**Product**
A driverless, battery-powered transporter for heavy loads. It drives under a load standing on trestles, lifts it, carries it in any direction, turns on the spot and sets it down.

**Who needs it, and why**
Builders of large machines move assemblies between work stations. Cranes are booked out and forklifts need wide aisles. They want the load to move sideways into a bay, with people nearby.

**Load and duty**
- Payload 10,000 kg, its centre within 250 mm of the middle
- Load base at least 800 × 800 mm, or a rack on four 150 × 150 mm feet at 1,500 × 1,150 mm centres
- 0.7 m/s on level floor
- Full lift within 30 s
- 8 hours on a charge at a mean 2 kW

**Fits into**
- Trestles: load underside 680 mm above the floor, 2.9 m clear between legs; lift at least 30 mm clear
- Turns inside a 6.5 m circle
- Floor up to 15 mm out of flat under the vehicle
- Empty mass at most 5 t, for the customers' cranes
- Site charger, 48 V, 100 A, at one end: two power contacts 115 × 22 mm, one 70 mm above the other; between them two pilot contacts 52 × 17 mm, 80 mm apart. Pattern centre 187 mm above the floor, 883 mm left of the middle seen from outside

**Safety and surroundings**
- ISO 3691-4; a stop button on every side
- Loaded stop within 0.5 m
- Indoor halls; chips and dirt thrown by the wheels must not reach the electrics
- Battery change on site without a crane

**Business**
- 30 a year, built to order
- Works cost at most €130,000
- Maker: a steel fabrication shop. Its press brake is 1,250 mm long, and its milling machine takes work up to about half a metre, so no welded frames

# The design

I start with the loads. I allow 4.5 t for the empty vehicle, so 14.5 t rolls. A payload 250 mm off centre adds 98.1 kN × 0.25 m = 24.5 kN·m of roll. Those two numbers size nearly everything below the deck.

**Moving any way under 14.5 t**

Mecanum wheels are the obvious first idea. With four of them, the worst corner puts about 52 kN on one or two small rollers at a time, which is hard on rollers and floor. A single steered wheel per corner is kinder, but needs four steering motors and gearboxes besides the travel drives.

I choose four units with two driven wheels each. Run the wheels in opposite directions and the unit steers itself. The cost limit decides this: there are no steering motors, and all eight wheel motors and both lift motors are one 1.5 kW size.

Each wheel has a 60:1 reducer and 260 N·m rated, 520 peak. On a 150 mm radius, eight wheels push with 13.9 kN. Rolling resistance at 2.5% of the weight is 3.6 kN. At 3,000 rpm the wheel runs at 0.785 m/s.

The tyres stand 570 apart, so a unit has 2 × 260 / 0.15 × 0.285 = 988 N·m to turn itself, twice that at peak. If the treads of the worst unit scrub at a friction of 0.5 on a mean arm of 40 mm, that takes 0.5 × 52 kN × 0.04 = 1,040 N·m. Peak torque covers that and rated torque doesn't, so turning at a standstill under full load goes on the test list.

While driving, a geared spring brake holds the heading through the ring's teeth: 200 N·m × 112/20 = 1,120 N·m, against 988 from one wheel alone at peak.

A unit sweeps a radius of 381. Set 742 from the middle, it passes the main beam's face by 61 and stays inside a 2,500 mm body.

**A floor that isn't flat**

If a stiff frame stands rigidly on four units, a dip can leave it on a diagonal pair: 14.5 t on four tyres is 3,625 kg each. The 300 × 130 polyurethane tyre is rated at 3,300. So the rear axle hangs on a central pivot and the vehicle stands on three points. Each unit also rocks ±4°, so its two tyres share the load.

The price is that the fixed front axle takes all the roll. Its worse unit gets 71.1/2 + 24.5/1.484 = 52 kN, about 2,650 kg a tyre. I allow 2,750, since the vehicle's own weight isn't centred.

I don't hang that load on a reducer's output shaft. Two tapered roller bearings carry each wheel on a hollow spindle. The reducer sits inside and turns the wheel through a splined cap, so the gears bear no weight. Spindles are 42CrMo4; wheel cores are turned from thick S355 tube. At 30 vehicles a year, nothing here pays for a casting pattern.

Each unit turns in a bought slewing ring. The ring needs a flat seat, but its plate is welded into an axle that the milling machine can't take. I level the ring on three set screws and pour 5 mm of resin. The smaller fork and wheel carrier are milled after welding. The pivots use spherical bearings, which forgive what welding puts out of line.

**Frame**

Two 300 × 100 × 8 box beams in S355 form the backbone. They leave room for drives between them, and for power, controls and battery outside. The jacks stand 620 from the axles, so an end load of 65 kN gives each beam 20 kN·m and about 50 MPa. Plain bending is easy. Twist is harder, so the plates that tie the beams near the axles have only small openings. I estimate 267 MPa at the weld toes of the outriggers' feet, against a yield of 355. Fatigue there isn't worked out; it must be before release, and the buyer has to say how many lifts to expect.

**Lifting and spreading the load**

Hydraulics would need a pump and valves, and a cylinder can sink with the load up. Self-locking screw jacks hold without power. Payload and a 1.5 t deck put 28 kN on each of four jacks, and 37 on the worst with the load off centre. They are rated at 50.

One motor per end drives two jacks through a bevel gearbox and cross shafts, which saves two motors. A jack takes 17 N·m for 27 kN, so 4.8 N·m × 10 × 0.9 lifts 68 kN against the 65 needed. That margin is thin. At 5 mm/s the 100 mm stroke takes 20 s.

The screws mustn't guide the deck. It lies on a laminated rubber pad on each screw, which gives sideways, and two 40 mm rods beside each jack take most of the side load.

For the deck, a plain plate spanning 500 mm between ribs under a 2.5 t foot would need about 14 mm: 2.6 kN·m on an effective width of 400 gives 199 MPa. Over the whole deck that adds some 0.7 t and takes the upper mass estimate to 5.3 t. I use 6 mm plate on 80 × 4 stiffeners, at most 140 apart. Two stringers carry the middle to the cross tubes at the jacks. Hatch lids have ribs of their own and bear on steel rims, so a rack foot may stand on them. I estimate 250 MPa in a lid under 2.5 t. But with the load's centre 152 and 198 off the rack's middle, 250 in all, one foot bears 2.5 × (1 + 152/750 + 198/575) = 3.87 t. That puts 387 MPa in its lid, and S355 would yield at 355. So the lids and their ribs are S700MC, which yields at 700; welding softens it beside the seams, but 45% is in hand. The deck's own stiffeners stay S355: they get 190 × 3.87/2.5 = 294 MPa.

**Power, cables and covers**

A 48 V, 400 Ah lithium iron phosphate pack holds 19.2 kWh, against 16 for the shift. It rolls out sideways on twelve rollers once one skirt is off.

Six cables serve each unit. Twisting them through 280° in under 200 mm of height would be hard on them, so a slip ring sits in each slewing ring's bore. Trays along the beams lead the cables to the units; those of lamps, scanners and stop buttons run behind the skirts.

Aluminium pans close the electrical bays from below, and bulkheads with one bushed cable hole each part the power and control bays from the wheel wells. The bays still breathe through the gap under the deck.

Skirts and bands are up to 2,363 long, almost twice the press brake. They stay flat, and bent angles of 1,181 or 1,013 are spot-welded behind them as return flanges.

Two scanners at opposite corners look out through a slot all round. Six stop buttons, a sensing bumper and a sensing edge under the deck complete the guarding.

**Assembly and service**

The frame is welded, drilled and painted. Drive units are built on the bench and offered up from below, then their rings are bedded. Jacks, electrics, covers and deck follow. Once the deck is on, the saddles that hold the guide rods are clamped where the rods run free. Slewing-ring bolts are reached through deck hatches. A wheel motor drops out downward, so the vehicle must be raised for that job. I accept this for a compact hub, but nobody may reach beneath until its main beams rest on stands rated for its empty mass.

**Check against the brief**

- Payload 10 t, 250 off centre: tyres 2,750 of 3,300 kg and jacks 37 of 50 kN, within their ratings. Frame and deck stresses are estimates; to be tested. Lowered with its load, the deck sinks by up to 4.6 of the 5 mm above the side bands, which is too tight for an estimate: the bands' top edge must come down.
- Load bases: both fit the stiffened field between the inner cross tubes. An off-centre load on the rack puts 387 MPa in a lid that yields at 700, and 294 in stiffeners that yield at 355: met by estimate, strength to be tested with the load. Nearer the ends, a load needs bearers across the deck.
- Speed: 0.785 m/s, met.
- Lift time: 20 s at the motors' rated speed, with only about 5% of force in hand. The gearbox needs a higher ratio than 10:1; 12:1 would take 24 s and leave about 25%; to be tested. At 10:1, an off-centre overload test would use the motors' peak.
- Shift: 19.2 kWh for 16, met at the stated mean draw with a new battery; one that has lost a fifth of its capacity falls just short. That stays open: it takes a larger pack, or the buyer's consent to charging within the shift.
- Trestles: 643 high lowered, 37 below the load; 2,556 wide over the bumpers, met. Raised to 743, it clears by 63 before sag. I allow about 15 for sag and 15 for the floor, which leaves 33 against 30; the sag has to be worked out, then tested.
- Turning circle: 5.78 m over the bumpers, met.
- Floor: the axle pivot takes about 38 mm across the units and each rocker about 40 across its tyres, met.
- Mass: estimated 4.0 to 4.6 t, at worst only 0.4 under 5; the pieces' masses are to be added up before release, and the vehicle weighed.
- Charger: contact sizes and positions as given, met.
- Stop buttons: two on each long side, one on each end, met.
- Stopping: 0.3 m from full speed needs 15 kN, or 4.7 N·m at each motor. With the drives' torque off, the spring brakes must give that, and theirs isn't specified yet. The other 0.2 m allows 0.25 s for scanners, controls and brakes to act; their delays must be summed and the stop tested.
- ISO 3691-4: to be assessed and tested.
- Dirt: power, controls and drives are shielded from the wheels but not sealed above; to be tested. Wheel motors, encoders and heading brakes sit among the tyres, and must be ordered as sealed types.
- Battery: rolls onto a cart, no crane, met.
- Cost: not costed, so €130,000 stays open until bought parts and shop hours are priced. Self-steering units, one motor size, two lift motors and resin beds serve it.

design.py (build123d, millimetres) builds the pieces and their assembly, and ends with product, the parts list, where each made piece names the folder of its shop programs. Part 1 of 5:

FILE: design.py
"""Heavy-load omnidirectional AGV, 10 t: four twin-wheel units that steer by wheel speed, and a deck on four screw jacks.

x runs across the vehicle, y along it and z up. The charging end faces -y and the screen side -x.
"""
import math
from collections import defaultdict
from functools import cache

from build123d import *


# ---------------------------------------------------------------- body and covers
HALF_W, HALF_L, CORNER_R = 1250, 2600, 70
SKIN, SEAM_GAP, SEAM_BACK = 2, 2, 235
SEAM_X, SEAM_Y = HALF_W - SEAM_BACK, HALF_L - SEAM_BACK
CORNER_LEG = SEAM_BACK - CORNER_R - SEAM_GAP / 2
SKIRT_Z, BAND_Z, APRON_Z = (45, 290), (361, 448), (453, 633)
SLOT_DEPTH, SLOT_CHAMFER, SILL_GAP, SILL_T, SILL_LAP = 75, 75, 1.5, 3, 22
LINER_T, LINER_Z, LINER_ROWS = 1.5, (268, 383), (277, 374)  # the liner's screws lie behind skirt and band
SEAM_SCREW, SKIRT_ROWS, SKIRT_MID_SCREW = 12, (93, 246), 1326
BAND_ROW, BAND_END_PITCH, BAND_CORNER_SCREW = 413, 485, 95
BAND_SIDE_SCREWS = [SEAM_SCREW, *(393 * k for k in range(1, 6)), SEAM_Y - SEAM_SCREW]
BAND_END_SCREWS = [BAND_END_PITCH * k for k in range(-2, 3)]
BAND_SLIT, BAND_SLIT_DEPTH, BAND_DIP, CORNER_RELIEF = 69, 17, 4, 2
SOFFIT_SLOT_AT, SOFFIT_SLOT = (830, 35), (300, 40)
BUMPER_Z, BUMPER_H, BUMPER_OUT, BUMPER_LEAD = 62, 17, 28, 40
STOP_Y, STOP_Z = 1720, 193
DISH_D, DISH_FLANGE, DISH_CUP, DISH_WALL, DISH_DEPTH, DISH_FLOOR, DISH_PCD = 140, 3, 106, 3, 44, 4, 120
BUTTON_D, BUTTON_THREAD, BUTTON_BACK = 46, 22, 100  # IEC 60947-5-1 panel hole, 22.5
PAD_AT, PAD_SIZE, PAD_T, PAD_SCREW, PAD_POCKET, PAD_PILOT = (694, 178), (95, 152), 8, 66, (70, 112, 5), (1.7, 5.5)
SCREEN_AT, SCREEN_SIZE, SCREEN_T, SCREEN_CUT, SCREEN_GLASS, SCREEN_BACK = (303, 178), (248, 176), 8, (222, 150), (210, 134), 45
SCREEN_SCREWS = [(a * 117, b * 60) for a in (-1, 1) for b in (-1, 1)]
PANEL_AT, PANEL_SIZE, PANEL_LAP, PANEL_THREAD, PANEL_BACK = (536, 180), (100, 105), 12, 19, 35
PANEL_DEVICES = {"USB socket": (14, 28), "Start button": (-28, 28), "Key switch": (16, -6), "Network socket": (-28, -12), "Pendant socket": (9, -36)}
LAMP_Z, LAMP_SIDE, LAMP_END, LAMP_WINDOW, LAMP_R = 333, (2110, 2180), (-750, 830), (290, 38), 8
LENS_SIZE, LENS_T, LENS_POCKET, LENS_SCREW = (314, 56), 12, (284, 32, 8), 149
LAMP_BOARD, LAMP_PLUG, BOARD_T = (310, 44), (-120, -10), 1.6
SCANNER_Z, SCANNER_W, SCANNER_STEP, SCANNER_TOP, SCANNER_HOOD, SCANNER_SCREW = 262, 60, 311, 352, (54, 47), 22
BLOCK_AT, BLOCK_SIZE, BLOCK_R, BLOCK_T = (-883, 187), (164, 106), 22, 24
BLOCK_SCREWS = [(a * 67, b * 21) for a in (-1, 1) for b in (-1, 1)]
POWER_CONTACT, POWER_AT, POWER_SCREW = (115, 22), 35, 46
PILOT_CONTACT, PILOT_AT, PILOT_SCREW = (52, 17), 40, 15
CONTACT_T, CONTACT_SUNK, CONTACT_R, STUD_HEAD, STUD_L = 6, 4, 2, (14, 3), 45
DOCK_AT, DOCK_WINDOW, DOCK_CUT, DOCK_SCREWS = (-998, 187), (13, 37), (19, 45), [(24, -14), (24, 14)]
ISOLATOR_AT, ISOLATOR_KNOB = (150, 195), (64, 25)

# ---------------------------------------------------------------- frame
BEAM, BEAM_X, BEAM_Z = (100, 300, 8), 250, (70, 370)
BEAM_IN, BEAM_OUT = BEAM_X - BEAM[0] / 2, BEAM_X + BEAM[0] / 2
WEB_T, BRACKET_DEPTH = 8, 120
BEAM_END = HALF_L - BRACKET_DEPTH - WEB_T
POST, POST_Z = (50, 6), (77, 262)
BAY_END, WELL_START = SKIRT_MID_SCREW - SEAM_SCREW, 1646
LOW_RAIL, TOP_RAIL, TOP_RAIL_Z, RAIL_SHORT = (40, 30, 3), (40, 40, 5), 385, 140  # a hollow section below, an angle above
LOW_RAIL_Z = POST_Z[0] - LOW_RAIL[1]
RAIL_BACK = SKIN + LOW_RAIL[0]
POST_BACK, LINER_BACK = SKIN + POST[1], SLOT_DEPTH + LINER_T
GUSSET_T, GUSSET_SPAN = 6, (75, 150)
EDGE_LANE, EDGE_HOLE, TOW_AT, TOW_HOLE, NOSE_TOP = (66, 120), 56, (45, 205), 26, 410
GUARD_L, GUARD_T, GUARD_FOOT, GUARD_H, GUARD_BACK, GUARD_TIES = 600, 1.5, (18, 88), 73, 335, (-270, -90, 90, 270)
TIE_HOLE, FOOT_TIES, WALL_TIES, BRACKET_TIES = 8, (47, 77), (20, 62), [(104, 215), (104, 300)]
CHARGE_CLAMP, CHARGE_CLAMP_Z, CHARGE_CLAMP_Y, CHARGE_PITCH, CHARGE_D = (30, 54, 30), 325, (1850, 2100, 2350), 28, 12
OUTRIGGER_WINDOWS = [(312, 440, 135, 280), (520, 740, 140, 300), (820, 1060, 140, 300)]
SPINE_WINDOW, PIN_ACCESS = (45, 240, 310), 140
BEARER, BAY_X, BAY_FLOOR, BAY_SCREWS = (40, 20), 750, 90, (250, 570)
BAY_Y = BAY_END / 2
SPINE_FLOOR, SPINE_SCREW, SPINE_BEARER_Y = 106, 140, (150, 1230)
PAN_T, PAN_GAP, PAN_NOTCH, CAMERA_NOTCH, LEAD_DEPTH = 2, 1, (66, 22), (64, 46), 155
BATTERY_FLOOR, BATTERY_FACE, BATTERY_SCREW_Z, BATTERY_PLAY, BATTERY_OUT = 84, 1100, 140, 1, 380
BATTERY_RAIL_T, BATTERY_RAIL_TOP, BATTERY_GUIDE, PLUNGER_AT = 15, 105, (95, 20, 10), (1060, 110)
ROLLER, ROLLER_STUD, ROLLER_THREAD, ROLLER_X = (35, 19), (16, 32.5), 17, [380 + 160 * k for k in range(6)]  # ISO 6278 track roller KR35

# ---------------------------------------------------------------- drive units
UNIT_X, UNIT_Y, WHEEL_X = 742, 2100, 285
TYRE_D, TYRE_W, CORE_D, TYRE_PRESS = 300, 130, 235, 0.09
AXLE_Z = TYRE_D / 2
STEER_TRIP, STEER_RANGE, ROCK_RANGE, BEAM_RANGE = 135, 140, 4, 1.5  # a unit's switches trip before it meets its stops
# A wheel's stack, measured outward from the carrier's face
CARRIER_X = 195
TYRE_AT = WHEEL_X - TYRE_W / 2 - CARRIER_X
FLANGE_D, FLANGE_T, FLANGE_PCD, PILOT_D, PILOT_L = 216, 20, 192, 172, 7
SEAL_D, SEAL_SEAT, SEAL_W, SEAL_SQUEEZE, HUB_PLUG = 160, 200, 12, 0.3, (42, 7)  # DIN 3760
BEARING_BORE, BEARING_D, BEARING_W, CUP_W, BEARING_AT = 140, 190, 32, 25, (42, 112)  # 32928 tapered rollers, back to back
SPINDLE_L, SPINDLE_BORE, SHOULDER_D, LOCKNUT_D = 134, 116, 178, 165
CONE_SEAT, HUB_SEAT = BEARING_BORE - 0.03, BEARING_D - 0.06  # g6 under the standing cones, which the nut sets; P7 round the turning cups
CAP_T, CAP_PCD, CAP_HUB, CAP_SPIGOT, ORING_SEAT = 14, 214, (60, 14), 6, (195.6, 1.55)
CORE_END = TYRE_AT + TYRE_W - CAP_T
REDUCER_D, REDUCER_L, REDUCER_SPIGOT, REDUCER_PCD, WHEEL_RATIO = 115, 120, 80, 100, 60
SPLINE = (28, 34, 7)  # ISO 14, 6 x 28 x 34
MOTOR_W, MOTOR_CORNER, MOTOR_FLANGE, MOTOR_SPIGOT, MOTOR_PCD, MOTOR_SHAFT, MOTOR_L = 130, 162, 12, 110, 145, (22, 35), 178  # 130 servo flange
MOTOR_POWER, MOTOR_FEEDBACK = (15, 75, -90), (-15, 75, -90)  # a lift motor's straight sockets
ELBOW_Y, ELBOW_L, ELBOW_TILT, PLUG_GRIP = 62, 28, 15, 10  # a wheel motor's angled sockets
MOTOR_PLUGS = {"Power plug": (23, (26, 75), -135, 1), "Feedback plug": (17, (21, 55), -163, -1)}  # M23 and M17: thread, size, place along the motor, and the side that it leaves by
# Carrier, rocker and steering
SIDE_PLATE, SIDE_SEAT, SIDE_TOOLING, CHEEK, CHEEK_Y = (310, 208, 25), (224, 3), (135, 88), (140, 25), 120
SIDE_T = SIDE_PLATE[2] - SIDE_SEAT[1]
ROCKER_PIN, BEAM_PIN = (50, 90, 72), (70, 120, 96)  # diameter, flange, screw circle
PIN_FLANGE, PIN_SHIM, PIVOT_GAP, END_PLAY, RUNNING_FIT = 10, 2, 5, 0.2, 0.06
BALL_BORE, BALL_D, BALL_W, RACE_D, RACE_W = 40, 53, 28, 62, 22  # ISO 12240-1 spherical plain bearing GE40
RACE_SEAT, RACE_SHOULDER = RACE_D - 0.02, 56  # M7
LUG_Y, LUG_T, LUG_TOP, LUG_R, LUG_CABLE_Z, BRACKET_SCREW = CHEEK_Y + CHEEK[1] + PIVOT_GAP, 25, 160, 52, 250, (46, 258)
TURN_Z, TURN_T, TURN_D, TURN_SPIGOT, TURN_BORE, TURN_TOOLING, CABLE_BORE = 295, 25, 400, 3, 80, (70, 70), 130
RING_Z, RING_H, RING_BORE, RING_RACE, RING_STEP, RING_BOLTS = TURN_Z + TURN_T, 55, 244, 340, 7, 16
RING_PCD_IN, RING_PCD_OUT, MODULE, RING_TEETH, PINION_TEETH, BACKLASH = 280, 396, 4, 112, 20, 0.3
RING_RIM, RING_BED, LEVEL_ANGLES, POUR_ANGLES, NIPPLE_ANGLES, NIPPLE = 430, 5, (0, 112.5, 247.5), (67.5, 180, 292.5), (45, 225), (10, 35)
BED_SLEEVE, KEY_HOLE, PLUG_SQUEEZE = 4, 25, 0.8
PINION_Y = MODULE * (RING_TEETH + PINION_TEETH) / 2
PINION_Z, PINION_HUB, PINION_W, PINION_BORE, PINION_KEY, SET_SCREW_Z = 305, (36, 30), 20, 14, (5, 9.3), 9  # DIN 6885 keyway
BRAKE_PINION_Z, BRAKE_HUB, BRAKE_PINION_W, BRAKE_SHAFT, BRAKE_KEY = 310, (56, 17), 40, 32, (10, 19.3)  # DIN 6885 keyway
BRAKE_BODY, BRAKE_L, BRAKE_PILOT, BRAKE_PCD, BRAKE_SHELF, BRAKE_SLOT = 115, 190, 80, 100, (150, 66, 15), 12
BRAKE_LEVER, BRAKE_HEXAGON = (90, 12, 6), (19, 15)
GEAR_BRACKET, GEAR_BRACKET_Z, GEAR_PILOT, GEAR_PCD, GEAR_BODY, MESH_SLOT = (120, 135, 5), (225, 293), 36, 58, 72, 3
PEG_R, PEG_D, PEG_L, SWITCH_R = 90, 36, 48, 104
PEG_ANGLE = STEER_RANGE + 2 * math.degrees(math.asin(PEG_D / 2 / PEG_R))
SWITCH_ANGLE = STEER_TRIP + math.degrees(math.acos((SWITCH_R ** 2 + PEG_R ** 2 - PEG_D ** 2 / 4) / (2 * SWITCH_R * PEG_R)))
ROCKER_BUFFER, ROCKER_BUFFER_X, BEAM_BUFFER = (30, 28), 170, (50, 23)
RING_PLATE, RING_PLATE_Z = (470, 600, 20), RING_Z + RING_H + RING_BED
AXLE_TUBE, AXLE_TUBE_Y, AXLE_TUBE_Z, PACKER = (80, 160, 8), 260, RING_PLATE_Z + RING_PLATE[2], (60, 110)
PIVOT_Z, PIVOT_T, BEAM_LUG_TOP, BEAM_LUG_R, PIVOT_SLOT = 290, 20, 260, 65, (88, 182, 215, 262)
SENSOR_L, SENSOR_GAP, SENSOR_NUT = 60, 3, 26
SLIP_D, SLIP_Z, SLIP_FLANGE, SLIP_SCREW, SLIP_BOX, SLIP_BLOCK, SLIP_DRIVER = 120, (-60, 95), (160, 8), (36, 62), (66, 110, 40), (56, 28), 52
SLIP_IN_Z, SLIP_OUT_Z, SLIP_LEAD, SLIP_SOCKETS = 465, 280, 15, {"motor": 45, "feedback": 26, "signal": 9}
SLIP_ARM, SLIP_SLOT = (28, 62, 5), (14.5, 42)  # width and reach of the rotor's arm; width and root of its slot

# ---------------------------------------------------------------- lift and deck
STROKE, JACK_X, JACK_Y, JACK_LEAD, JACK_RATIO, LIFT_RATIO = 100, 800, 1480, 7, 7, 10
TABLE, TABLE_WINDOW, MOTOR_HOLE = (2080, 340, 15), (445, 230, 220), (140, 160)
TABLE_TOP = BEAM_Z[1] + TABLE[2]
WORM_Y, WORM_Z, WORM_BOSS, WORM_END, LINE_D, LINE_KEY = -50, 55, 100, 140, 20, (6, 22, 3.5)  # DIN 6885 key 6 x 6
JACK_FOOT, JACK_H, JACK_SCREWS, JACK_TUBE, SCREW_D, SCREW_KEY = (120, 220, 18), 115, (40, 92), 60, 40, (8, 4)
JACK_HEAD, JACK_TOP, HEAD_HOLE = (130, 15), 160, 25
JACK_PLATE, JACK_SHIM, JACK_SPIGOT, TOOLING_HOLES = (400, 230, 24), 1, (70, 8), [(-82, 0), (82, 0)]
JACK_Z = TABLE_TOP + JACK_SHIM + JACK_PLATE[2]
GEARBOX_FOOT, GEARBOX_SCREWS, GEARBOX_NECK, GEARBOX_AXIS = (220, 170, 15), (90, 65), 20, JACK_Z + WORM_Z - TABLE_TOP
COUPLING, COUPLING_WEB, SHAFT_D, SHAFT_END = (55, 78), 18, 25, 32
SHAFT_L = JACK_X - 2 * (WORM_END + COUPLING_WEB)
GUIDE_X, GUIDE_Y, GUIDE_D, GUIDE_BUSH, GUIDE_FLANGE, GUIDE_PCD, GUIDE_WASHER = 150, 15, 40, (56, 60), (90, 15), 74, (54, 12)
GUIDE_LINER = (44, 30)  # ISO 3547
DECK_PAD, SLEEVE_D, SLEEVE_FLANGE, SEAT_PLAY = (100, 26, 28), 20, (40, 4), 5  # EN 1337-3 type B
SEAT_Z = JACK_Z + JACK_TOP + DECK_PAD[2]
SADDLE, SADDLE_WAIST, SADDLE_END, SADDLE_HOLE, DECK_SCREW, DECK_WASHER = (370, 170, 15), 60, 35, 120, 85, (13, 37, 3)  # ISO 7093 washer
ROD_PIN, ROD_PLAY, ROD_FLOAT = 30, 0.5, 1
ROD_FOOT = JACK_Z - GUIDE_BUSH[1] - STROKE
ROD_L = SEAT_Z - ROD_FOOT
REST_AT, END_REST_Y, REST_POST, REST_HOLE, REST_LUG, LIMIT_BAR = (620, 145), 2443, (40, 48), 39, (90, 12), (40, 8, 155)
REST_PAD, REST_HEXAGON, REST_THREAD = (70, 12), (30, 8), (20, 42)
CROSS_TUBE, CROSS_TUBE_Y, DECK_RIB, RIB_Y, SEAT = (80, 160, 5), 160, (50, 100, 4), (300, 850, UNIT_Y), (220, 20)
STRINGER_X, STRINGER_WEB, STRINGER_FLANGE, VENT_X = 300, 4, (80, 10), 1000
STIFFENER, STIFFENER_X = (80, 4), (60, 180, *(STRINGER_X + 140 * k for k in range(1, 6)))
DECK_T, MAT_T, DECK_INSET, DECK_NOTCH, ACCESS_D = 6, 4, 30, (1035, 2490), 50
CAMERA_HOLE, CAMERA_WINDOW = 70, (86, 3)
HATCH, HATCH_Y, HATCH_LAP, HATCH_FRAME, HATCH_SCREW = 480, sum(RIB_Y[:2]) / 2, 26, (532, 500, 8), (228, 110)
TRIMMER, TRIMMER_X, LID_RIB, LID_RIB_Y, LID_RIM = (80, 6), 245, (50, 6), (45, 155), 16
GASKET_T, GASKET_SQUEEZE, GRIP_Y, GRIP_SLOT, GRIP_CUP = 3, 1, sum(LID_RIB_Y) / 2, (100, 30), (120, 70, 25)
CORNER_CAP_T, EYE_D, EYE_HOLE, EYE_AT = 8, 50, 50, (1112, 2542)
GAP_EDGE, GAP_EDGE_BACK, GAP_EDGE_SIDE = (20, 18), 10, 2480
# Deck apron
APRON_TUBE, APRON_SIDE, APRON_END = (100, APRON_Z[1] - APRON_Z[0], 4), 2520, 1062
APRON_CREASE, APRON_CORNER_T, APRON_HOLE = 1162, 4, 40

# ---------------------------------------------------------------- electrics
MOUNT, MOUNT_STUD, PLATE_T, BAY_PLATE, DRIVE_PLATE = (30, 20), 20, 8, (600, 1200), (370, 1160)
BATTERY, BATTERY_EAR, BATTERY_SCREW, BATTERY_TRAY_T, TRAY_LIP = (780, 1060, 170), (30, 4), (300, 450), 3, 40
BATTERY_TRAY_HOLE = 7.5  # oversize for M6, to take up the scatter of the bought pack's threads
BATTERY_PLUG, BATTERY_PLUG_AT, BATTERY_LEADS = (50, 150, 80), (380, 78), {"plus": 50, "minus": 10, "data": -25, "key": -50}
DRIVE_Y, IO_Y = [270 + 160 * k for k in range(5)], 1080
BUSBAR, BUSBAR_X, BUSBAR_FEED, BUSBAR_POSTS, INSULATOR, INSULATOR_STUD = (20, 10), 150, 200, (232, 950), (30, 30), 16
BUSBAR_COVER, COVER_POST = (-65, 45, 3), (16, 20)
TRAY, TRAY_Y, TRAY_Z, TRAY_ROW, TRAY_SCREWS = (112, 1000, 1.5), 780, 232, 35, (-450, 0, 450)
LANES, LANE_Z = ((168, 13), (153, 13), (141, 7), (132, 7), (123, 6), (114, 6), (105, 5), (96, 5)), 10  # place across the vehicle and diameter of each cable in a tray
CORD_GRIP, CORD_GRIP_SCREW = (92, 192, 30, 20), (185, 8)
CAMERA, CAMERA_Z, CAMERA_SCREW, IMU, IMU_Z = (44, 50), (115, 335), 14, (60, 40, 24), 225
INTERFACE_BOARD, INTERFACE_AT, INTERFACE_INSET, SPACER_L = (160, 100), (-120, 430), 5, 10
INTERFACE_PLUGS = {"supply": (-55, -40), "bus": (-25, -40), "pilot": (5, -40), "dock": (35, -40), "lamp 1": (-55, 40), "lamp 2": (-30, 40), "lamp 3": (-5, 40), "lamp 4": (20, 40), "sounder": (45, 40)}
EAR, SOCKET_H, LUG_HOLE, LEAD_HOLE = 15, 8, 20, 8.5
CORE_HOLE, ROD_HOLE, LENS_HOLE, CONTACT_HOLE = 22, 32, 9.5, 12  # depths of blind tapped holes


def row(names, pitch, y=0):
    """Sockets side by side across a device."""
    return {name: (pitch * (k - (len(names) - 1) / 2), y) for k, name in enumerate(names)}


# Housed units: size, and the sockets on top
DEVICES = {
    "Servo drive": ((150, 100, 55), {**row(["stop in", "motor", "stop out"], 45, 28), **row(["logic in", "feedback", "logic out"], 60, -2), **row(["in", "out"], 80, -30)}),
    "Axle module": ((160, 90, 40), {**row([f"{n} {s}" for s in (-1, 1) for n in ("encoder", "brake", "limit a", "limit b")[::-s]], 19, 22), **row(["stop", "in", "safety", "lift low", "lift high", "supply"], 26, -22)}),
    "Main fuse": ((130, 50, 50), {**row(["out", "in"], 90), "tap": (-15, 14), "charge": (-15, -14)}),
    "Charge fuse": ((80, 35, 40), row(["out", "in"], 50)),
    "Converter fuse": ((70, 25, 30), row(["out", "in"], 44)),
    "Chopper fuse": ((80, 35, 40), row(["out", "in"], 50)),
    "Precharge fuse": ((70, 25, 30), row(["out", "in"], 44)),
    "Isolator": ((110, 90, 80), {**row(["in", "out"], 70, -20), **row(["charge in", "charge out"], 30, 20)}),
    "Contactor": ((100, 60, 75), {**row(["out", "in"], 64, 10), "coil": (0, -18)}),
    "Precharge unit": ((100, 45, 30), row(["out", "coil", "in"], 35)),
    "Brake chopper": ((220, 120, 70), {**row(["plus", "minus"], 60, 40), "fault": (80, 40)}),
    "Battery monitor": ((120, 60, 40), {**row(["out", "in"], 84, 10), **row(["data", "bus"], 28, -16)}),
    "Plus block": ((140, 60, 50), {**row(["front", "rear", "in"], 48, 12), **row(["chopper", "tap"], 48, -16)}),
    "Minus block": ((140, 60, 50), {**row(["front", "rear", "in"], 48, 12), **row(["chopper", "charge", "tap"], 36, -16)}),
    "Converter": ((125, 230, 60), {**row(["plus", "minus"], 50, -95), "out": (0, 95)}),
    "Supply changeover": ((120, 60, 50), {**row(["outside", "converter"], 60, -14), **row(["towing", "main"], 60, 14)}),
    "Fuse block": ((220, 50, 50), {**row(["main", "board", "switch", "computer", "screen"], 40, -12), **row(["towing", "motion", "safety", "relay", "axle 1", "axle 2", "logic 1", "logic 2"], 26, 12)}),
    "Navigation computer": ((230, 160, 70), {**row(["USB socket", "screen", "supply", "net", "imu"], 40, 60)}),
    "Motion controller": ((160, 110, 45), {**row(["supply", "net", "board", "monitor", "drives 1", "drives 2"], 25, 30), **row(["Pendant socket", "precharge", "safety"], 30, -30)}),
    "Safety controller": ((200, 110, 60), {**row(["gap edge", "stop front", "stop rear", "scanner 1", "scanner 2", "edge 1", "edge 2", "edge 3", "edge 4"], 21, 30),
                                           **row(["Key switch", "Pendant socket", "chopper", "coil 3", "coil 4"], 28),
                                           **row(["Start button", "supply", "motion", "coil 1", "coil 2", "relay", "axle 1", "axle 2"], 21, -30)}),
    "Stop relay": ((160, 80, 60), {**row(["wheels 1", "lift 1", "wheels 2", "lift 2"], 32, 20), **row(["coils", "supply"], 40, -20)}),
    "Network switch": ((180, 80, 35), {**row(["Network socket", "supply", "computer", "motion", "radio"], 30, 20), **row(["scanner 1", "scanner 2", "camera 1", "camera 2"], 30, -20)}),
    "Radio": ((120, 80, 35), {**row(["aerial 1", "aerial 2", "aerial 3", "aerial 4"], 28, 20), "net": (0, -20)}),
    "Sounder": ((80, 80, 50), {"in": (0, -30)}),
}
POWER_LAYOUT = {"fuse": ("Main fuse", 140, 240), "K1": ("Contactor", 140, 40), "K2": ("Contactor", -130, 40), "K3": ("Contactor", 140, -260), "precharge": ("Precharge unit", -130, -90),
                "monitor": ("Battery monitor", 150, 420), "plus": ("Plus block", -130, 260), "minus": ("Minus block", -130, 430), "converter": ("Converter", -150, -380),
                "chopper": ("Brake chopper", 100, -450), "charge fuse": ("Charge fuse", 160, -90), "converter fuse": ("Converter fuse", 0, 150), "K4": ("Contactor", 10, -260),
                "chopper fuse": ("Chopper fuse", -130, 160), "precharge fuse 1": ("Precharge fuse", -245, 40), "precharge fuse 2": ("Precharge fuse", -245, 260)}
CONTROL_LAYOUT = {"fuses": ("Fuse block", 140, -162), "computer": ("Navigation computer", -130, -400), "switch": ("Network switch", 150, -280), "motion": ("Motion controller", 150, -30),
                  "safety": ("Safety controller", -130, 0), "relay": ("Stop relay", -130, 210), "radio": ("Radio", 150, 220), "sounder": ("Sounder", 150, 440),
                  "changeover": ("Supply changeover", -130, -190)}

CLEAR = {2.2: 2.4, 3: 3.4, 4: 4.5, 5: 5.5, 6: 6.6, 8: 9, 10: 11, 12: 13.5, 16: 17.5}  # ISO 273 medium
PITCH = {3: 0.5, 4: 0.7, 5: 0.8, 6: 1, 8: 1.25, 10: 1.5, 12: 1.75, 16: 2, 20: 2.5, 24: 3}
COUNTERBORE = {6: (11, 6.5), 8: (14, 8.5)}
CUT = Mode.SUBTRACT
BOTH = (-1, 1)


# ---------------------------------------------------------------- sketches and features
def ring(pcd, count, start=0):
    """Points evenly spaced on a circle."""
    return [polar(pcd / 2, start + 360 * k / count) for k in range(count)]


def polar(r, angle):
    return r * math.cos(math.radians(angle)), r * math.sin(math.radians(angle))


def corners(x, y):
    return [(a * x, b * y) for a in BOTH for b in BOTH]


def grid(columns, rows):
    return [(u, z) for u in columns for z in rows]


def shifted(points, by):
    return [(x + by[0], y + by[1]) for x, y in points]


def outline(points, plane=Plane.XY):
    """A closed outline; a corner with a third number is rounded to that radius."""
    area = sum(a[0] * b[1] - b[0] * a[1] for a, b in zip(points, [*points[1:], points[0]]))
    with BuildSketch() as sketch:
        Polygon(*[p[:2] for p in (points if area > 0 else points[::-1])], align=None)
        for x, y, radius in (p for p in points if len(p) == 3):
            fillet(sketch.vertices().sort_by_distance((x, y, 0))[0], radius)
    return plane * sketch.sketch


def oblong(size, radius=0, at=((0, 0),), z=0):
    """Rectangles about the given points, at height z."""
    with BuildSketch(Plane.XY.offset(z)) as sketch:
        with Locations(*at):
            RectangleRounded(*size[:2], radius) if radius else Rectangle(*size[:2])
    return sketch.sketch


def span(x0, x1, y0, y1, radius=0, z=0):
    return oblong((x1 - x0, y1 - y0), radius, [((x0 + x1) / 2, (y0 + y1) / 2)], z)


def section(size):
    """A hollow section to EN 10219: width, height, wall."""
    width, height, wall = size
    with BuildSketch() as sketch:
        RectangleRounded(width, height, 2 * wall)
        RectangleRounded(width - 2 * wall, height - 2 * wall, wall, mode=CUT)
    return sketch.sketch


def strip(path, thickness, radius, z=0):
    """The edge of a bent sheet: path is its outer face, which turns left at each bend; radius is the inner one."""
    points = [Vector(*p) for p in path]
    lefts = [Vector(0, 0, 1).cross(b - a).normalized() for a, b in zip(points, points[1:])]
    inward = [lefts[0], *((a + b) / (1 + a.dot(b)) for a, b in zip(lefts, lefts[1:])), lefts[-1]]
    inner = [p + n * thickness for p, n in zip(points, inward)]
    side = lambda line, r: [(p.X, p.Y, r) if 0 < k < len(line) - 1 else (p.X, p.Y) for k, p in enumerate(line)]
    return outline(side(points, radius + thickness) + side(inner, radius)[::-1], Plane.XY.offset(z))


def gear(teeth, z=0):
    """Involute teeth at 20 degrees, the first on +x."""
    pitch_r, pressure = MODULE * teeth / 2, math.radians(20)
    base, root, tip = pitch_r * math.cos(pressure), pitch_r - 1.25 * MODULE, pitch_r + MODULE
    involute = lambda r: math.tan(a := math.acos(min(base / r, 1))) - a
    half = lambda r: math.degrees((math.pi * MODULE - BACKLASH) / (4 * pitch_r) + involute(pitch_r) - involute(r))
    low, foot = max(root, base), 2.25 * (root < base)  # below the base circle the hob leaves a fillet
    radii = [low, (low + pitch_r) / 2 if root > base else pitch_r, tip]
    with BuildSketch(Plane.XY.offset(z)) as sketch:
        with BuildLine():
            for angle in (360 * k / teeth for k in range(teeth)):
                for way in BOTH:
                    ThreePointArc(*[polar(r, angle + way * half(r)) for r in radii])
                    if foot:
                        ThreePointArc(*[polar(r, angle + way * (half(low) + more)) for r, more in ((low, 0), (root + MODULE / 4, 0.5), (root, foot))])
                Line(polar(tip, angle - half(tip)), polar(tip, angle + half(tip)))
                Line(polar(root, angle + half(low) + foot), polar(root, angle + 360 / teeth - half(low) - foot))
        make_face()
    return sketch.sketch


def spline(play, z):
    with BuildSketch(Plane.XY.offset(z)) as sketch:
        Circle(SPLINE[0] / 2 - play)
        for angle in (0, 60, 120):
            Rectangle(SPLINE[1] - 2 * play, SPLINE[2] - 2 * play, rotation=angle)
    return sketch.sketch


def servo_flange(z):
    with BuildSketch(Plane.XY.offset(z)) as sketch:
        Rectangle(MOTOR_W, MOTOR_W)
        Circle(MOTOR_CORNER / 2, mode=Mode.INTERSECT)
    return sketch.sketch


def hexagon(flats, z):
    with BuildSketch(Plane.XY.offset(z)) as sketch:
        RegularPolygon(flats / 2, 6, major_radius=False)
    return sketch.sketch


def half(points):
    """Half of a round piece's section, as (radius, z)."""
    return outline(points, Plane.XZ)


def boss(d, z0, z1, at=((0, 0),), plane=Plane.XY, mode=Mode.ADD):
    """Cylinders from z0 to z1 above a plane."""
    with Locations(*[plane.location * Pos(x, y, (z0 + z1) / 2) for x, y in at]):
        Cylinder(d / 2, abs(z1 - z0), mode=mode)


def bore(d, z0, z1, at=((0, 0),), plane=Plane.XY):
    boss(d, z0, z1, at, plane, CUT)


def bored_seat(d, thickness):
    """A bored seat on a plate's origin, with its lead-in."""
    with Locations((0, 0, thickness)):
        CounterSinkHole(d / 2, d / 2 + 1, counter_sink_angle=90)


def race_seat(thickness):
    """The seat of a spherical bearing on a plate's origin, with its lead-in and its shoulder."""
    with Locations((0, 0, thickness)):
        CounterSinkHole(RACE_SEAT / 2, RACE_SEAT / 2 + 1, RACE_W, counter_sink_angle=90)
    bore(RACE_SHOULDER, 0, thickness)


def counterbore(size, top, bottom, at):
    bore(CLEAR[size], bottom, top, at)
    bore(COUNTERBORE[size][0], top - COUNTERBORE[size][1], top, at)


def countersink(size, top, at):
    """For an ISO 10642 screw."""
    with Locations(*[(x, y, top) for x, y in at]):
        CounterSinkHole(CLEAR[size] / 2, 1.12 * size, counter_sink_angle=90)


ALONG_X = Plane.YZ  # points are (y, z), depths are x
ALONG_Y = Plane.ZX  # points are (z, x), depths are y


# ---------------------------------------------------------------- frame
# Hollow sections lie along their own z, with y up. Upright plates are drawn as seen along the vehicle.
def make_main_beam():
    with BuildPart() as beam:
        extrude(section(BEAM), amount=BEAM_END, both=True)
        bore(8, BEAM[1] / 2 - BEAM[2], BEAM[1] / 2, [(end * UNIT_Y + side * AXLE_TUBE_Y, 0) for end in BOTH for side in BOTH], ALONG_Y)
        tray_row = TRAY_Z + TRAY_ROW - sum(BEAM_Z) / 2
        bore(6, BEAM[0] / 2 - BEAM[2], BEAM[0] / 2, [(tray_row, end * TRAY_Y + y) for end in BOTH for y in TRAY_SCREWS], ALONG_X)
        bore(6, -BEAM[0] / 2, BEAM[2] - BEAM[0] / 2, grid([CHARGE_CLAMP_Z - sum(BEAM_Z) / 2], CHARGE_CLAMP_Y), ALONG_X)  # for the charging cables' clamps; spare in the far beam
    return beam.part


def edge_profile(edge):
    """The outer end of a cross plate, with seats for both rails and both posts and the notch of the scanner slot. Its nose lies in the top rail, 25 under the deck's gap edge."""
    slot_back, nose, seat, root = LINER_BACK + POST[1], SKIN + TOP_RAIL[2], TOP_RAIL_Z + TOP_RAIL[2], 6
    return [(edge - depth, z) for depth, z in [(BRACKET_DEPTH, BEAM_Z[0]), (BRACKET_DEPTH - 20, LOW_RAIL_Z + 6), (RAIL_BACK, LOW_RAIL_Z + 6), (RAIL_BACK, POST_Z[0]), (POST_BACK, POST_Z[0]),
                                               (POST_BACK, POST_Z[1]), (slot_back, POST_Z[1]), (slot_back, seat), (nose + root, seat), (nose, seat + root), (nose, NOSE_TOP), (BRACKET_DEPTH, NOSE_TOP)]]


def outrigger(windows):
    with BuildPart() as plate:
        extrude(outline([(BEAM_OUT, BEAM_Z[0]), *edge_profile(HALF_W), (TABLE[0] / 2 + 30, BEAM_Z[1], 20), (BEAM_OUT, BEAM_Z[1])]), amount=WEB_T / 2, both=True)
        for window in windows:
            extrude(span(*window, 20), amount=WEB_T, both=True, mode=CUT)
        bore(EDGE_HOLE, -WEB_T, WEB_T, [(HALF_W - EDGE_LANE[0], EDGE_LANE[1])])
    return plate.part


def make_outrigger():
    return outrigger(OUTRIGGER_WINDOWS)


def make_bulkhead():
    """Shuts an electrical bay against what the tyres throw."""
    return outrigger([])


def make_edge_bracket():
    """Those on the end plates take a towing shackle, once the end skirt is off; the lamps' leads are tied to those at the corners."""
    with BuildPart() as plate:
        extrude(outline(edge_profile(0)), amount=WEB_T / 2, both=True)
        bore(EDGE_HOLE, -WEB_T, WEB_T, [(-EDGE_LANE[0], EDGE_LANE[1])])
        bore(TOW_HOLE, -WEB_T, WEB_T, [(-TOW_AT[0], TOW_AT[1])])
        bore(TIE_HOLE, -WEB_T, WEB_T, [(-depth, z) for depth, z in BRACKET_TIES])
    return plate.part


def make_diaphragm():
    """Ties the beams together against twist. Its window takes a lift motor's plugs, and its cable slots line up with the pivot plates'."""
    with BuildPart() as plate:
        extrude(span(-BEAM_IN, BEAM_IN, *BEAM_Z), amount=WEB_T / 2, both=True)
        extrude(span(-SPINE_WINDOW[0], *SPINE_WINDOW, 20), amount=WEB_T, both=True, mode=CUT)
        for side in BOTH:
            extrude(span(*sorted(side * x for x in PIVOT_SLOT[:2]), *PIVOT_SLOT[2:], 20), amount=WEB_T, both=True, mode=CUT)
    return plate.part


def make_centre_plate():
    """The middle diaphragm, which carries both cameras and the inertial unit."""
    with BuildPart() as plate:
        extrude(span(-BEAM_IN, BEAM_IN, *BEAM_Z), amount=WEB_T / 2, both=True)
        extrude(oblong((110, 170), 20, [(side * 115, 235) for side in BOTH]), amount=WEB_T, both=True, mode=CUT)
        bore(CLEAR[4], -WEB_T, WEB_T, [(side * CAMERA_SCREW, z) for side in BOTH for z in (*CAMERA_Z, IMU_Z)])
    return plate.part


def make_end_plate():
    """Ties the beams' ends together against twist. The equalising beam's outer pin is drawn through its hole."""
    with BuildPart() as plate:
        extrude(span(-BEAM_OUT - 10, BEAM_OUT + 10, BEAM_Z[0] - 10, BEAM_Z[1] + 10, 10), amount=WEB_T / 2, both=True)
        bore(PIN_ACCESS, -WEB_T, WEB_T, [(0, PIVOT_Z)])
        bore(12, -WEB_T, WEB_T, [(side * (BEAM_X + 25), BEAM_Z[0] + 40) for side in BOTH])  # vents of the beams
    return plate.part


def make_lift_table():
    """It stays as welded: each jack and its guides stand on a machined plate, and the couplings take up the gearbox's offset."""
    jacks = [(side * JACK_X, 0) for side in BOTH]
    guides = [p for jack in jacks for p in shifted(GUIDES, jack)]
    with BuildPart() as table:
        extrude(oblong(TABLE, 15), amount=TABLE[2])
        extrude(oblong(MOTOR_HOLE, 10, [(0, WORM_Y)]), amount=TABLE[2], mode=CUT)
        extrude(oblong(TABLE_WINDOW[1:], 30, [(side * TABLE_WINDOW[0], 0) for side in BOTH]), amount=TABLE[2], mode=CUT)
        bore(JACK_TUBE + 6, 0, TABLE[2], jacks)
        bore(GUIDE_BUSH[0] + 4, 0, TABLE[2], guides)
        bore(16, 0, TABLE[2], [p for jack in jacks for p in shifted(corners(*JACK_SCREWS), jack)])
        bore(10, 0, TABLE[2], shifted(corners(*GEARBOX_SCREWS), (0, WORM_Y)))
    return table.part


def make_rest_post():
    """Takes a levelling screw, on which the lowered deck lies."""
    with BuildPart() as post:
        boss(REST_POST[0], 0, REST_POST[1])
        bore(REST_THREAD[0], REST_POST[1] - REST_HOLE, REST_POST[1])
    return post.part


def limit_heights():
    """Where the washer under a guide rod stands at both ends of the stroke."""
    return [ROD_FOOT - GUIDE_WASHER[1] / 2 + lift for lift in (0, STROKE)]


def make_limit_bar():
    with BuildPart() as bar:
        extrude(span(-LIMIT_BAR[0] / 2, LIMIT_BAR[0] / 2, BEAM_Z[1] - LIMIT_BAR[2], BEAM_Z[1]), amount=LIMIT_BAR[1])
        bore(12, 0, LIMIT_BAR[1], [(0, z) for z in limit_heights()])  # M12 x 1
    return bar.part


def make_low_side_rail():
    with BuildPart() as rail:
        extrude(section(LOW_RAIL), amount=HALF_L - RAIL_SHORT, both=True)
        bore(LEAD_HOLE, -LOW_RAIL[0], LOW_RAIL[0], [(0, side * BUMPER_LEAD) for side in BOTH], ALONG_X)
    return rail.part


def make_low_end_rail():
    with BuildPart() as rail:
        extrude(section(LOW_RAIL), amount=HALF_W - RAIL_SHORT, both=True)
    return rail.part


def top_rail(length, screws):
    """An angle whose upright leg carries the band, so that the deck's gap edge dips in behind it; x is the depth."""
    width, height, t = TOP_RAIL
    seam_screws = [length - SEAM_BACK + SEAM_SCREW, length - CORNER_R - BAND_CORNER_SCREW]
    places = sorted({side * u for side in BOTH for u in [*screws, *seam_screws]})
    with BuildPart() as rail:
        extrude(outline([(0, 0), (width, 0), (width, t), (t, t), (t, height), (0, height)]), amount=length - RAIL_SHORT, both=True)
        bore(5, 0, t, grid([BAND_ROW - TOP_RAIL_Z], places), ALONG_X)
    return rail.part


def make_top_side_rail():
    return top_rail(HALF_L, BAND_SIDE_SCREWS)


def make_top_end_rail():
    return top_rail(HALF_W, BAND_END_SCREWS)


GUARD_PATH = [(GUARD_FOOT[0], 0), (GUARD_FOOT[1], 0), (GUARD_FOOT[1], GUARD_H)]


def make_cable_guard():
    """Lies on a low rail in a wheel well, and walls the cables off from the tyres, which pass it by 30. Along its own z; x is the depth, and the holes take cable ties."""
    with BuildPart() as guard:
        extrude(strip(GUARD_PATH, GUARD_T, GUARD_T), amount=GUARD_L / 2, both=True)
        bore(TIE_HOLE, 0, GUARD_T, grid(GUARD_TIES, FOOT_TIES), ALONG_Y)
        bore(TIE_HOLE, GUARD_FOOT[1] - GUARD_T, GUARD_FOOT[1], grid(WALL_TIES, GUARD_TIES), ALONG_X)
    return guard.part


def post(heights, rows):
    with BuildPart() as bar:
        extrude(span(-POST[0] / 2, POST[0] / 2, *heights), amount=POST[1])
        bore(5, 0, POST[1], [(side * SEAM_SCREW, z) for side in BOTH for z in rows])
    return bar.part


def make_skirt_post():
    return post(POST_Z, SKIRT_ROWS)


def make_liner_post():
    return post(LINER_Z, LINER_ROWS)


def make_charge_bracket():
    """A skirt post, widened to carry the charging block and the docking sensor."""
    with BuildPart() as plate:
        extrude(span(-SEAM_X - POST[0] / 2, BLOCK_AT[0] + BLOCK_SIZE[0] / 2 + 15, *POST_Z), amount=POST[1])
        extrude(oblong((90, 100), 10, [BLOCK_AT]), amount=POST[1], mode=CUT)
        extrude(oblong(DOCK_WINDOW, 2, [DOCK_AT]), amount=POST[1], mode=CUT)
        bore(5, 0, POST[1], [(-SEAM_X + side * SEAM_SCREW, z) for side in BOTH for z in SKIRT_ROWS])
        bore(6, 0, POST[1], shifted(BLOCK_SCREWS, BLOCK_AT))
        bore(4, 0, POST[1], shifted(DOCK_SCREWS, DOCK_AT))
    return plate.part


def make_isolator_bracket():
    """A skirt post, widened to carry the battery isolator."""
    with BuildPart() as plate:
        extrude(span(-POST[0] / 2, ISOLATOR_AT[0] + DEVICES["Isolator"][0][0] / 2, *POST_Z), amount=POST[1])
        bore(ISOLATOR_KNOB[0] + 2, 0, POST[1], [ISOLATOR_AT])
        bore(5, 0, POST[1], grid((-SEAM_SCREW, SEAM_SCREW), SKIRT_ROWS) + shifted(device_screws("Isolator"), ISOLATOR_AT))
    return plate.part


# Corner pieces are drawn about the centre of the corner's radius.
def make_corner_gusset():
    rail = CORNER_R - RAIL_BACK
    with BuildPart() as plate:
        extrude(outline([(rail, -GUSSET_SPAN[1]), (rail, -GUSSET_SPAN[0]), (-GUSSET_SPAN[0], rail), (-GUSSET_SPAN[1], rail)]), amount=GUSSET_T / 2, both=True)
    return plate.part


def make_scanner_shelf():
    bracket, edge = SEAM_BACK - CORNER_R - WEB_T / 2, 45
    with BuildPart() as plate:
        extrude(outline([(edge, -bracket), (edge, edge, edge), (-bracket, edge), (-bracket, -edge), (-edge, -bracket)]), amount=GUSSET_T)
        bore(20, 0, GUSSET_T)
        bore(5.5, 0, GUSSET_T, ring(2 * SCANNER_SCREW, 2, 135))  # wide, to trim the scanner's heading
    return plate.part

def bearer(length, screw):
    """A flat bar along y, its top on z = 0."""
    with BuildPart() as bar:
        extrude(oblong((BEARER[0], length)), amount=-BEARER[1])
        bore(8, -BEARER[1], 0, grid([0], (-screw, screw)))
    return bar.part


def make_bay_bearer():
    return bearer(BAY_END - WEB_T, BAY_SCREWS[1])


def make_spine_bearer():
    return bearer(2 * BEAM_IN, SPINE_SCREW)


ROLLER_Z = BATTERY_FLOOR - ROLLER[0] / 2


def make_battery_rail():
    """From the main beam to the low rail. It carries the battery's rollers and guides its tray; the battery's ear stops on its post."""
    foot, heel, post_top, end = BATTERY_FLOOR - ROLLER[0], BEAM_Z[0] + 2 * BEAM[2], BATTERY_SCREW_Z + BATTERY_EAR[0] / 2, HALF_W - RAIL_BACK
    with BuildPart() as rail:
        extrude(outline([(BEAM_OUT, heel), (BEAM_OUT + heel - foot, foot), (end, foot), (end, BATTERY_FLOOR), (BATTERY_FACE, BATTERY_FLOOR), (BATTERY_FACE, post_top), (BATTERY_FACE - 70, post_top, 10),
                         (BATTERY_FACE - 120, BATTERY_RAIL_TOP, 20), (BEAM_OUT + 50, BATTERY_RAIL_TOP, 20), (BEAM_OUT, post_top)]), amount=BATTERY_RAIL_T / 2, both=True)
        bore(ROLLER_STUD[0], -BATTERY_RAIL_T, BATTERY_RAIL_T, grid(ROLLER_X, [ROLLER_Z]))  # H7, for the studs' plain shanks
        bore(12, -BATTERY_RAIL_T, BATTERY_RAIL_T, [PLUNGER_AT])  # M12 x 1.5
        bore(8, BATTERY_FACE - CORE_HOLE, BATTERY_FACE, [(BATTERY_SCREW_Z, 0)], ALONG_X)
    return rail.part


def make_battery_guide():
    """The lead-in on a battery rail, whose inner face lies on y = 0."""
    length, flare, t = BATTERY_GUIDE
    with BuildPart() as wedge:
        extrude(outline([(0, 0), (flare, 0), (length, flare), (length, flare + BATTERY_RAIL_T), (0, BATTERY_RAIL_T)]), amount=t / 2, both=True)
    return wedge.part


# Pans shut the electrical bays from below. They lie on the bearers, under the rubber mounts, and drain at their edges.
PAN_Y = (WEB_T / 2 + PAN_GAP, BAY_END - WEB_T / 2 - PAN_GAP)


def make_bay_pan():
    """Drawn from the vehicle's middle; turned over, it serves the other bay."""
    edge = RAIL_BACK + PAN_GAP - HALF_W
    with BuildPart() as pan:
        extrude(span(edge, -BEAM_OUT - PAN_GAP, *PAN_Y), amount=PAN_T / 2, both=True)
        extrude(oblong([2 * size for size in PAN_NOTCH], 5, grid([edge], PAN_Y)), amount=PAN_T, both=True, mode=CUT)
        bore(CLEAR[8], -PAN_T, PAN_T, shifted(corners(*BAY_SCREWS), (-BAY_X, BAY_Y)))
        bore(LEAD_HOLE, -PAN_T, PAN_T, [(LEAD_DEPTH - HALF_W, BUMPER_LEAD)])
    return pan.part


def make_spine_pan():
    with BuildPart() as pan:
        extrude(span(PAN_GAP - BEAM_IN, BEAM_IN - PAN_GAP, *PAN_Y), amount=PAN_T)
        extrude(oblong((CAMERA_NOTCH[0], 2 * CAMERA_NOTCH[1]), 5, [(0, PAN_Y[0])]), amount=PAN_T, mode=CUT)
        bore(CLEAR[8], 0, PAN_T, DRIVE_MOUNTS)
    return pan.part


# ---------------------------------------------------------------- axles
def make_axle_tube():
    with BuildPart() as tube:
        extrude(section(AXLE_TUBE), amount=UNIT_X + RING_PLATE[0] / 2 - 15, both=True)
    return tube.part


def make_axle_packer():
    with BuildPart() as packer:
        extrude(oblong(PACKER), amount=AXLE_TUBE_Z - BEAM_Z[1])
    return packer.part


def on_bolt_circle(angles):
    return [polar(RING_PCD_OUT / 2, angle) for angle in angles]


def outer_race_bolts():
    return ring(RING_PCD_OUT, RING_BOLTS, 180 / RING_BOLTS)


def key_holes():
    """Over two opposite bolts of the inner race. As the unit is steered each bolt passes under one, and a key reaches it from the deck's hatch."""
    return inner_race_bolts()[RING_BOLTS // 4 - 1::RING_BOLTS // 2]


def make_ring_plate():
    """Too large to mill after welding, so the slewing ring is levelled on three set screws and bedded in resin"""
    with BuildPart() as plate:
        extrude(oblong(RING_PLATE, 20), amount=RING_PLATE[2])
        bore(CABLE_BORE, 0, RING_PLATE[2])
        bore(KEY_HOLE, 0, RING_PLATE[2], key_holes())
        bore(CLEAR[12], 0, RING_PLATE[2], outer_race_bolts())
        bore(8, 0, RING_PLATE[2], on_bolt_circle(LEVEL_ANGLES))
        bore(NIPPLE[0] + 4, 0, RING_PLATE[2], on_bolt_circle(POUR_ANGLES + NIPPLE_ANGLES))
        bore(6, 0, RING_PLATE[2], corners(*SLIP_SCREW))
        bore(12, 0, RING_PLATE[2], [polar(SWITCH_R, side * SWITCH_ANGLE) for side in BOTH])  # M12 x 1
    return plate.part


def make_ring_bed():
    """Poured between foam dams, with foam sleeves on screws and nipples and the ring's face waxed. It sticks to the ring plate alone, so the ring comes off and goes back on it."""
    with BuildPart() as bed:
        boss(RING_RIM, 0, RING_BED)
        bore(RING_RACE + 10, 0, RING_BED)
        for d, places_ in ((12, outer_race_bolts()), (8, on_bolt_circle(LEVEL_ANGLES)), (NIPPLE[0], on_bolt_circle(NIPPLE_ANGLES))):
            bore(d + 2 * BED_SLEEVE, 0, RING_BED, places_)
    return bed.part


def make_stop_post():
    """One on a turning plate meets either of two under the ring plate."""
    with BuildPart() as post:
        boss(PEG_D, 0, PEG_L)
    return post.part


def pin_screws(size):
    return ring(size[2], 3, -90)


def make_pivot_plate():
    with BuildPart() as plate:
        extrude(span(-BEAM_IN, BEAM_IN, BEAM_Z[0] + 50 - PIVOT_Z, BEAM_Z[1] - 10 - PIVOT_Z), amount=PIVOT_T)
        for side in BOTH:
            extrude(span(*sorted(side * x for x in PIVOT_SLOT[:2]), *(z - PIVOT_Z for z in PIVOT_SLOT[2:]), 10), amount=PIVOT_T, mode=CUT)
        bored_seat(BEAM_PIN[0], PIVOT_T)
        bore(8, 0, PIVOT_T, pin_screws(BEAM_PIN))
    return plate.part


def lug(top, height, radius):
    """A lug that hangs from a face, round about its pin."""
    with BuildSketch() as sketch:
        with BuildLine():
            lean = math.degrees(math.atan2(height, top / 2) - math.acos(radius / math.hypot(top / 2, height)))
            Polyline(polar(radius, lean), (top / 2, height), (-top / 2, height), polar(radius, 180 - lean))
            ThreePointArc(polar(radius, 180 - lean), (0, -radius), polar(radius, lean))
        make_face()
    return sketch.sketch


def beam_lug_holes():
    """Holes by which the lug is held for boring."""
    return [(side * 70, 65) for side in BOTH]


def make_beam_lug():
    with BuildPart() as plate:
        extrude(lug(BEAM_LUG_TOP, AXLE_TUBE_Z - PIVOT_Z, BEAM_LUG_R), amount=LUG_T, dir=(0, 0, 1))
        race_seat(LUG_T)
        bore(CLEAR[6], 0, LUG_T, beam_lug_holes())
    return plate.part


# Each pivot is two stub pins in spherical bearings, which take up what the welding puts out of line; shims take up its length.
def pin_section(size, plate):
    """Through a plate of that thickness; its shoulder meets the bearing's ball."""
    r, journal = (size[0] - RUNNING_FIT) / 2, (BALL_BORE - RUNNING_FIT / 2) / 2
    shoulder = END_PLAY + (BALL_W - RACE_W) / 2 - PIVOT_GAP - plate - PIN_SHIM
    tip = shoulder - BALL_W - 2
    return [(0, tip), (journal - 1, tip), (journal, tip + 1), (journal, shoulder), (r - 1, shoulder), (r, shoulder + 1), (r, 0),
            (size[1] / 2, 0), (size[1] / 2, PIN_FLANGE - 1), (size[1] / 2 - 1, PIN_FLANGE), (0, PIN_FLANGE)]


def pin(size, plate):
    """A stub pin; its flange keeps it in and stops it turning."""
    with BuildPart() as stub:
        revolve(half(pin_section(size, plate)), Axis.Z)
        bore(CLEAR[8], 0, PIN_FLANGE, pin_screws(size))
    return stub.part


def make_beam_pin():
    return pin(BEAM_PIN, PIVOT_T)


def make_rocker_pin():
    return pin(ROCKER_PIN, LUG_T)


def pin_shim(size):
    """Picked at assembly from sheet of 0.5 to 4, to leave the end play."""
    with BuildPart() as shim:
        boss(size[1], 0, PIN_SHIM)
        bore(size[0] + 1, 0, PIN_SHIM)
        bore(CLEAR[8], 0, PIN_SHIM, pin_screws(size))
    return shim.part


def make_beam_shim():
    return pin_shim(BEAM_PIN)


def make_rocker_shim():
    return pin_shim(ROCKER_PIN)


# ---------------------------------------------------------------- drive unit
def turning_plate_section():
    spigot, hole = (RING_BORE - RUNNING_FIT) / 2, TURN_BORE / 2
    top = TURN_T + TURN_SPIGOT
    return [(hole + 2, 0), (TURN_D / 2, 0), (TURN_D / 2, TURN_T), (spigot, TURN_T), (spigot, top - 1), (spigot - 1, top), (hole + 2, top), (hole, top - 2), (hole, 2)]


def inner_race_bolts():
    return ring(RING_PCD_IN, RING_BOLTS, 180 / RING_BOLTS)


SLIP_PIN = [(0, SLIP_DRIVER)]


def make_turning_plate():
    with BuildPart() as plate:
        revolve(half(turning_plate_section()), Axis.Z)
        bore(12, 0, TURN_T, inner_race_bolts())
        bore(8, 0, TURN_T + TURN_SPIGOT, ring(2 * ROCKER_BUFFER_X, 2) + SLIP_PIN)
        bore(CLEAR[8], 0, TURN_T + TURN_SPIGOT, corners(*TURN_TOOLING))  # hold the welded fork on its riser for facing
    return plate.part


def bracket_screws():
    return [(side * BRACKET_SCREW[0], BRACKET_SCREW[1] - AXLE_Z) for side in BOTH]


def make_rocker_lug():
    with BuildPart() as plate:
        extrude(lug(LUG_TOP, TURN_Z - AXLE_Z, LUG_R), amount=LUG_T, dir=(0, 0, 1))
        bored_seat(ROCKER_PIN[0], LUG_T)
        bore(LUG_HOLE, 0, LUG_T, [(0, LUG_CABLE_Z - AXLE_Z)])
        bore(8, 0, LUG_T, pin_screws(ROCKER_PIN) + bracket_screws())
    return plate.part


BRAKE_SCREWS, BRAKE_FACE = ring(BRAKE_PCD, 4, 45), TURN_Z - BRAKE_SHELF[2]


def make_brake_shelf():
    """Stands out from a lug, under the turning plate; drawn about the heading brake's axis. The brake slides in its slots to set the backlash, which takes up the welding's error."""
    width, radius, t = BRAKE_SHELF
    with BuildPart() as shelf:
        extrude(lug(width, PINION_Y - LUG_Y - LUG_T, radius), amount=t, dir=(0, 0, 1))
        with BuildSketch():
            SlotCenterToCenter(MESH_SLOT, BRAKE_PILOT + 0.5, rotation=90)
            with Locations(*BRAKE_SCREWS):
                SlotCenterToCenter(MESH_SLOT, BRAKE_SLOT, rotation=90)
        extrude(amount=t, mode=CUT)
    return shelf.part


def spindle_screws():
    return ring(FLANGE_PCD, 8, 22.5)


def make_carrier_side():
    """The spindle's seat and pilot are cut after welding. Its screws go in from inside the carrier."""
    with BuildPart() as plate:
        extrude(oblong(SIDE_PLATE, 20), amount=SIDE_PLATE[2])
        bore(SIDE_SEAT[0], SIDE_T, SIDE_PLATE[2])
        bored_seat(PILOT_D, SIDE_T)
        bore(CLEAR[10], 0, SIDE_T, spindle_screws())
        bore(CLEAR[8], 0, SIDE_PLATE[2], corners(*SIDE_TOOLING))  # hold the welded carrier for facing
    return plate.part


def make_carrier_cheek():
    with BuildPart() as plate:
        extrude(oblong((2 * (CARRIER_X - SIDE_T), CHEEK[0])), amount=CHEEK[1])
        race_seat(CHEEK[1])
    return plate.part


SPINDLE_RELIEF = (BEARING_AT[1] - 4, BEARING_AT[1], BEARING_BORE / 2 - 1.6)
REDUCER_SCREWS = ring(REDUCER_PCD, 8, 22.5)


def spindle_section():
    seat, pilot, recess = CONE_SEAT / 2, (PILOT_D - RUNNING_FIT) / 2, MOTOR_CORNER / 2 + 1
    return [(recess, -PILOT_L), (pilot - 1, -PILOT_L), (pilot, 1 - PILOT_L), (pilot, 0), (FLANGE_D / 2, 0), (FLANGE_D / 2, FLANGE_T), (SEAL_D / 2, FLANGE_T),
            (SEAL_D / 2, BEARING_AT[0] - 2), (SEAL_D / 2 - 1, BEARING_AT[0]), (seat, BEARING_AT[0]), (seat, SPINDLE_L - 1.5), (seat - 1.5, SPINDLE_L),
            (REDUCER_SPIGOT / 2, SPINDLE_L), (REDUCER_SPIGOT / 2, REDUCER_L), (SPINDLE_BORE / 2, REDUCER_L), (SPINDLE_BORE / 2, 0), (recess, 0)]


def make_spindle():
    seat = CONE_SEAT / 2
    with BuildPart() as spindle:
        revolve(half(spindle_section()), Axis.Z)
        revolve(half([(SPINDLE_RELIEF[2], SPINDLE_RELIEF[0]), (seat, SPINDLE_RELIEF[0]), (seat, SPINDLE_RELIEF[1]), (SPINDLE_RELIEF[2], SPINDLE_RELIEF[1])]), Axis.Z, mode=CUT)  # relief of M140 x 2
        bore(10, 0, FLANGE_T, spindle_screws())
        counterbore(8, SPINDLE_L, REDUCER_L, REDUCER_SCREWS)
    return spindle.part


CORE_SHOULDER = (BEARING_AT[0] + BEARING_W, BEARING_AT[1] - BEARING_W)


def wheel_core_section():
    rim, seat, seal = CORE_D / 2, HUB_SEAT / 2, SEAL_SEAT / 2
    groove, seal_stop = CORE_END - ORING_SEAT[1], TYRE_AT + SEAL_W + 0.5
    return [(seal + 1, TYRE_AT), (rim, TYRE_AT), (rim, CORE_END - 1), (rim - 1, CORE_END), (ORING_SEAT[0] / 2, CORE_END), (ORING_SEAT[0] / 2, groove), (seat + 0.5, groove), (seat, groove - 0.5),
            (seat, CORE_SHOULDER[1]), (SHOULDER_D / 2, CORE_SHOULDER[1]), (SHOULDER_D / 2, CORE_SHOULDER[0]), (seat, CORE_SHOULDER[0]), (seat, seal_stop + 1), (seat + 1, seal_stop), (seal, seal_stop), (seal, TYRE_AT + 1)]


def make_wheel_core():
    """Its rim is knurled, and bites into the tyre's steel band."""
    with BuildPart() as core:
        revolve(half(wheel_core_section()), Axis.Z)
        bore(8, CORE_END - CORE_HOLE, CORE_END, ring(CAP_PCD, 6))
    return core.part


def drive_cap_section():
    rim, spigot, hub, hole, plug = CORE_D / 2 - 0.5, (HUB_SEAT - RUNNING_FIT) / 2, CAP_HUB[0] / 2, SPLINE[0] / 2, HUB_PLUG[0] / 2
    return [(hole, -CAP_HUB[1]), (hub - 1, -CAP_HUB[1]), (hub, 1 - CAP_HUB[1]), (hub, -CAP_SPIGOT), (spigot - 0.5, -CAP_SPIGOT), (spigot, 0.5 - CAP_SPIGOT), (spigot, 0),
            (rim, 0), (rim, CAP_T - 1), (rim - 1, CAP_T), (plug + 0.5, CAP_T), (plug, CAP_T - 0.5), (plug, CAP_T - HUB_PLUG[1]), (hole, CAP_T - HUB_PLUG[1])]


def make_drive_cap():
    with BuildPart() as cap:
        revolve(half(drive_cap_section()), Axis.Z)
        extrude(spline(0, -CAP_HUB[1]), amount=CAP_HUB[1] + CAP_T, mode=CUT)
        counterbore(8, CAP_T, 0, ring(CAP_PCD, 6))
    return cap.part


GEAR_BRACKET_PATH = [(GEAR_BRACKET_Z[0] - AXLE_Z, 0), (GEAR_BRACKET_Z[1] - AXLE_Z, 0), (GEAR_BRACKET_Z[1] - AXLE_Z, GEAR_BRACKET[1])]


def mesh_slots():
    """Width and place of the slots in which the encoder slides to set the backlash."""
    return [(GEAR_PILOT + 0.5, 0, 0), *((CLEAR[5], x, y) for x, y in ring(GEAR_PCD, 4, 45))]
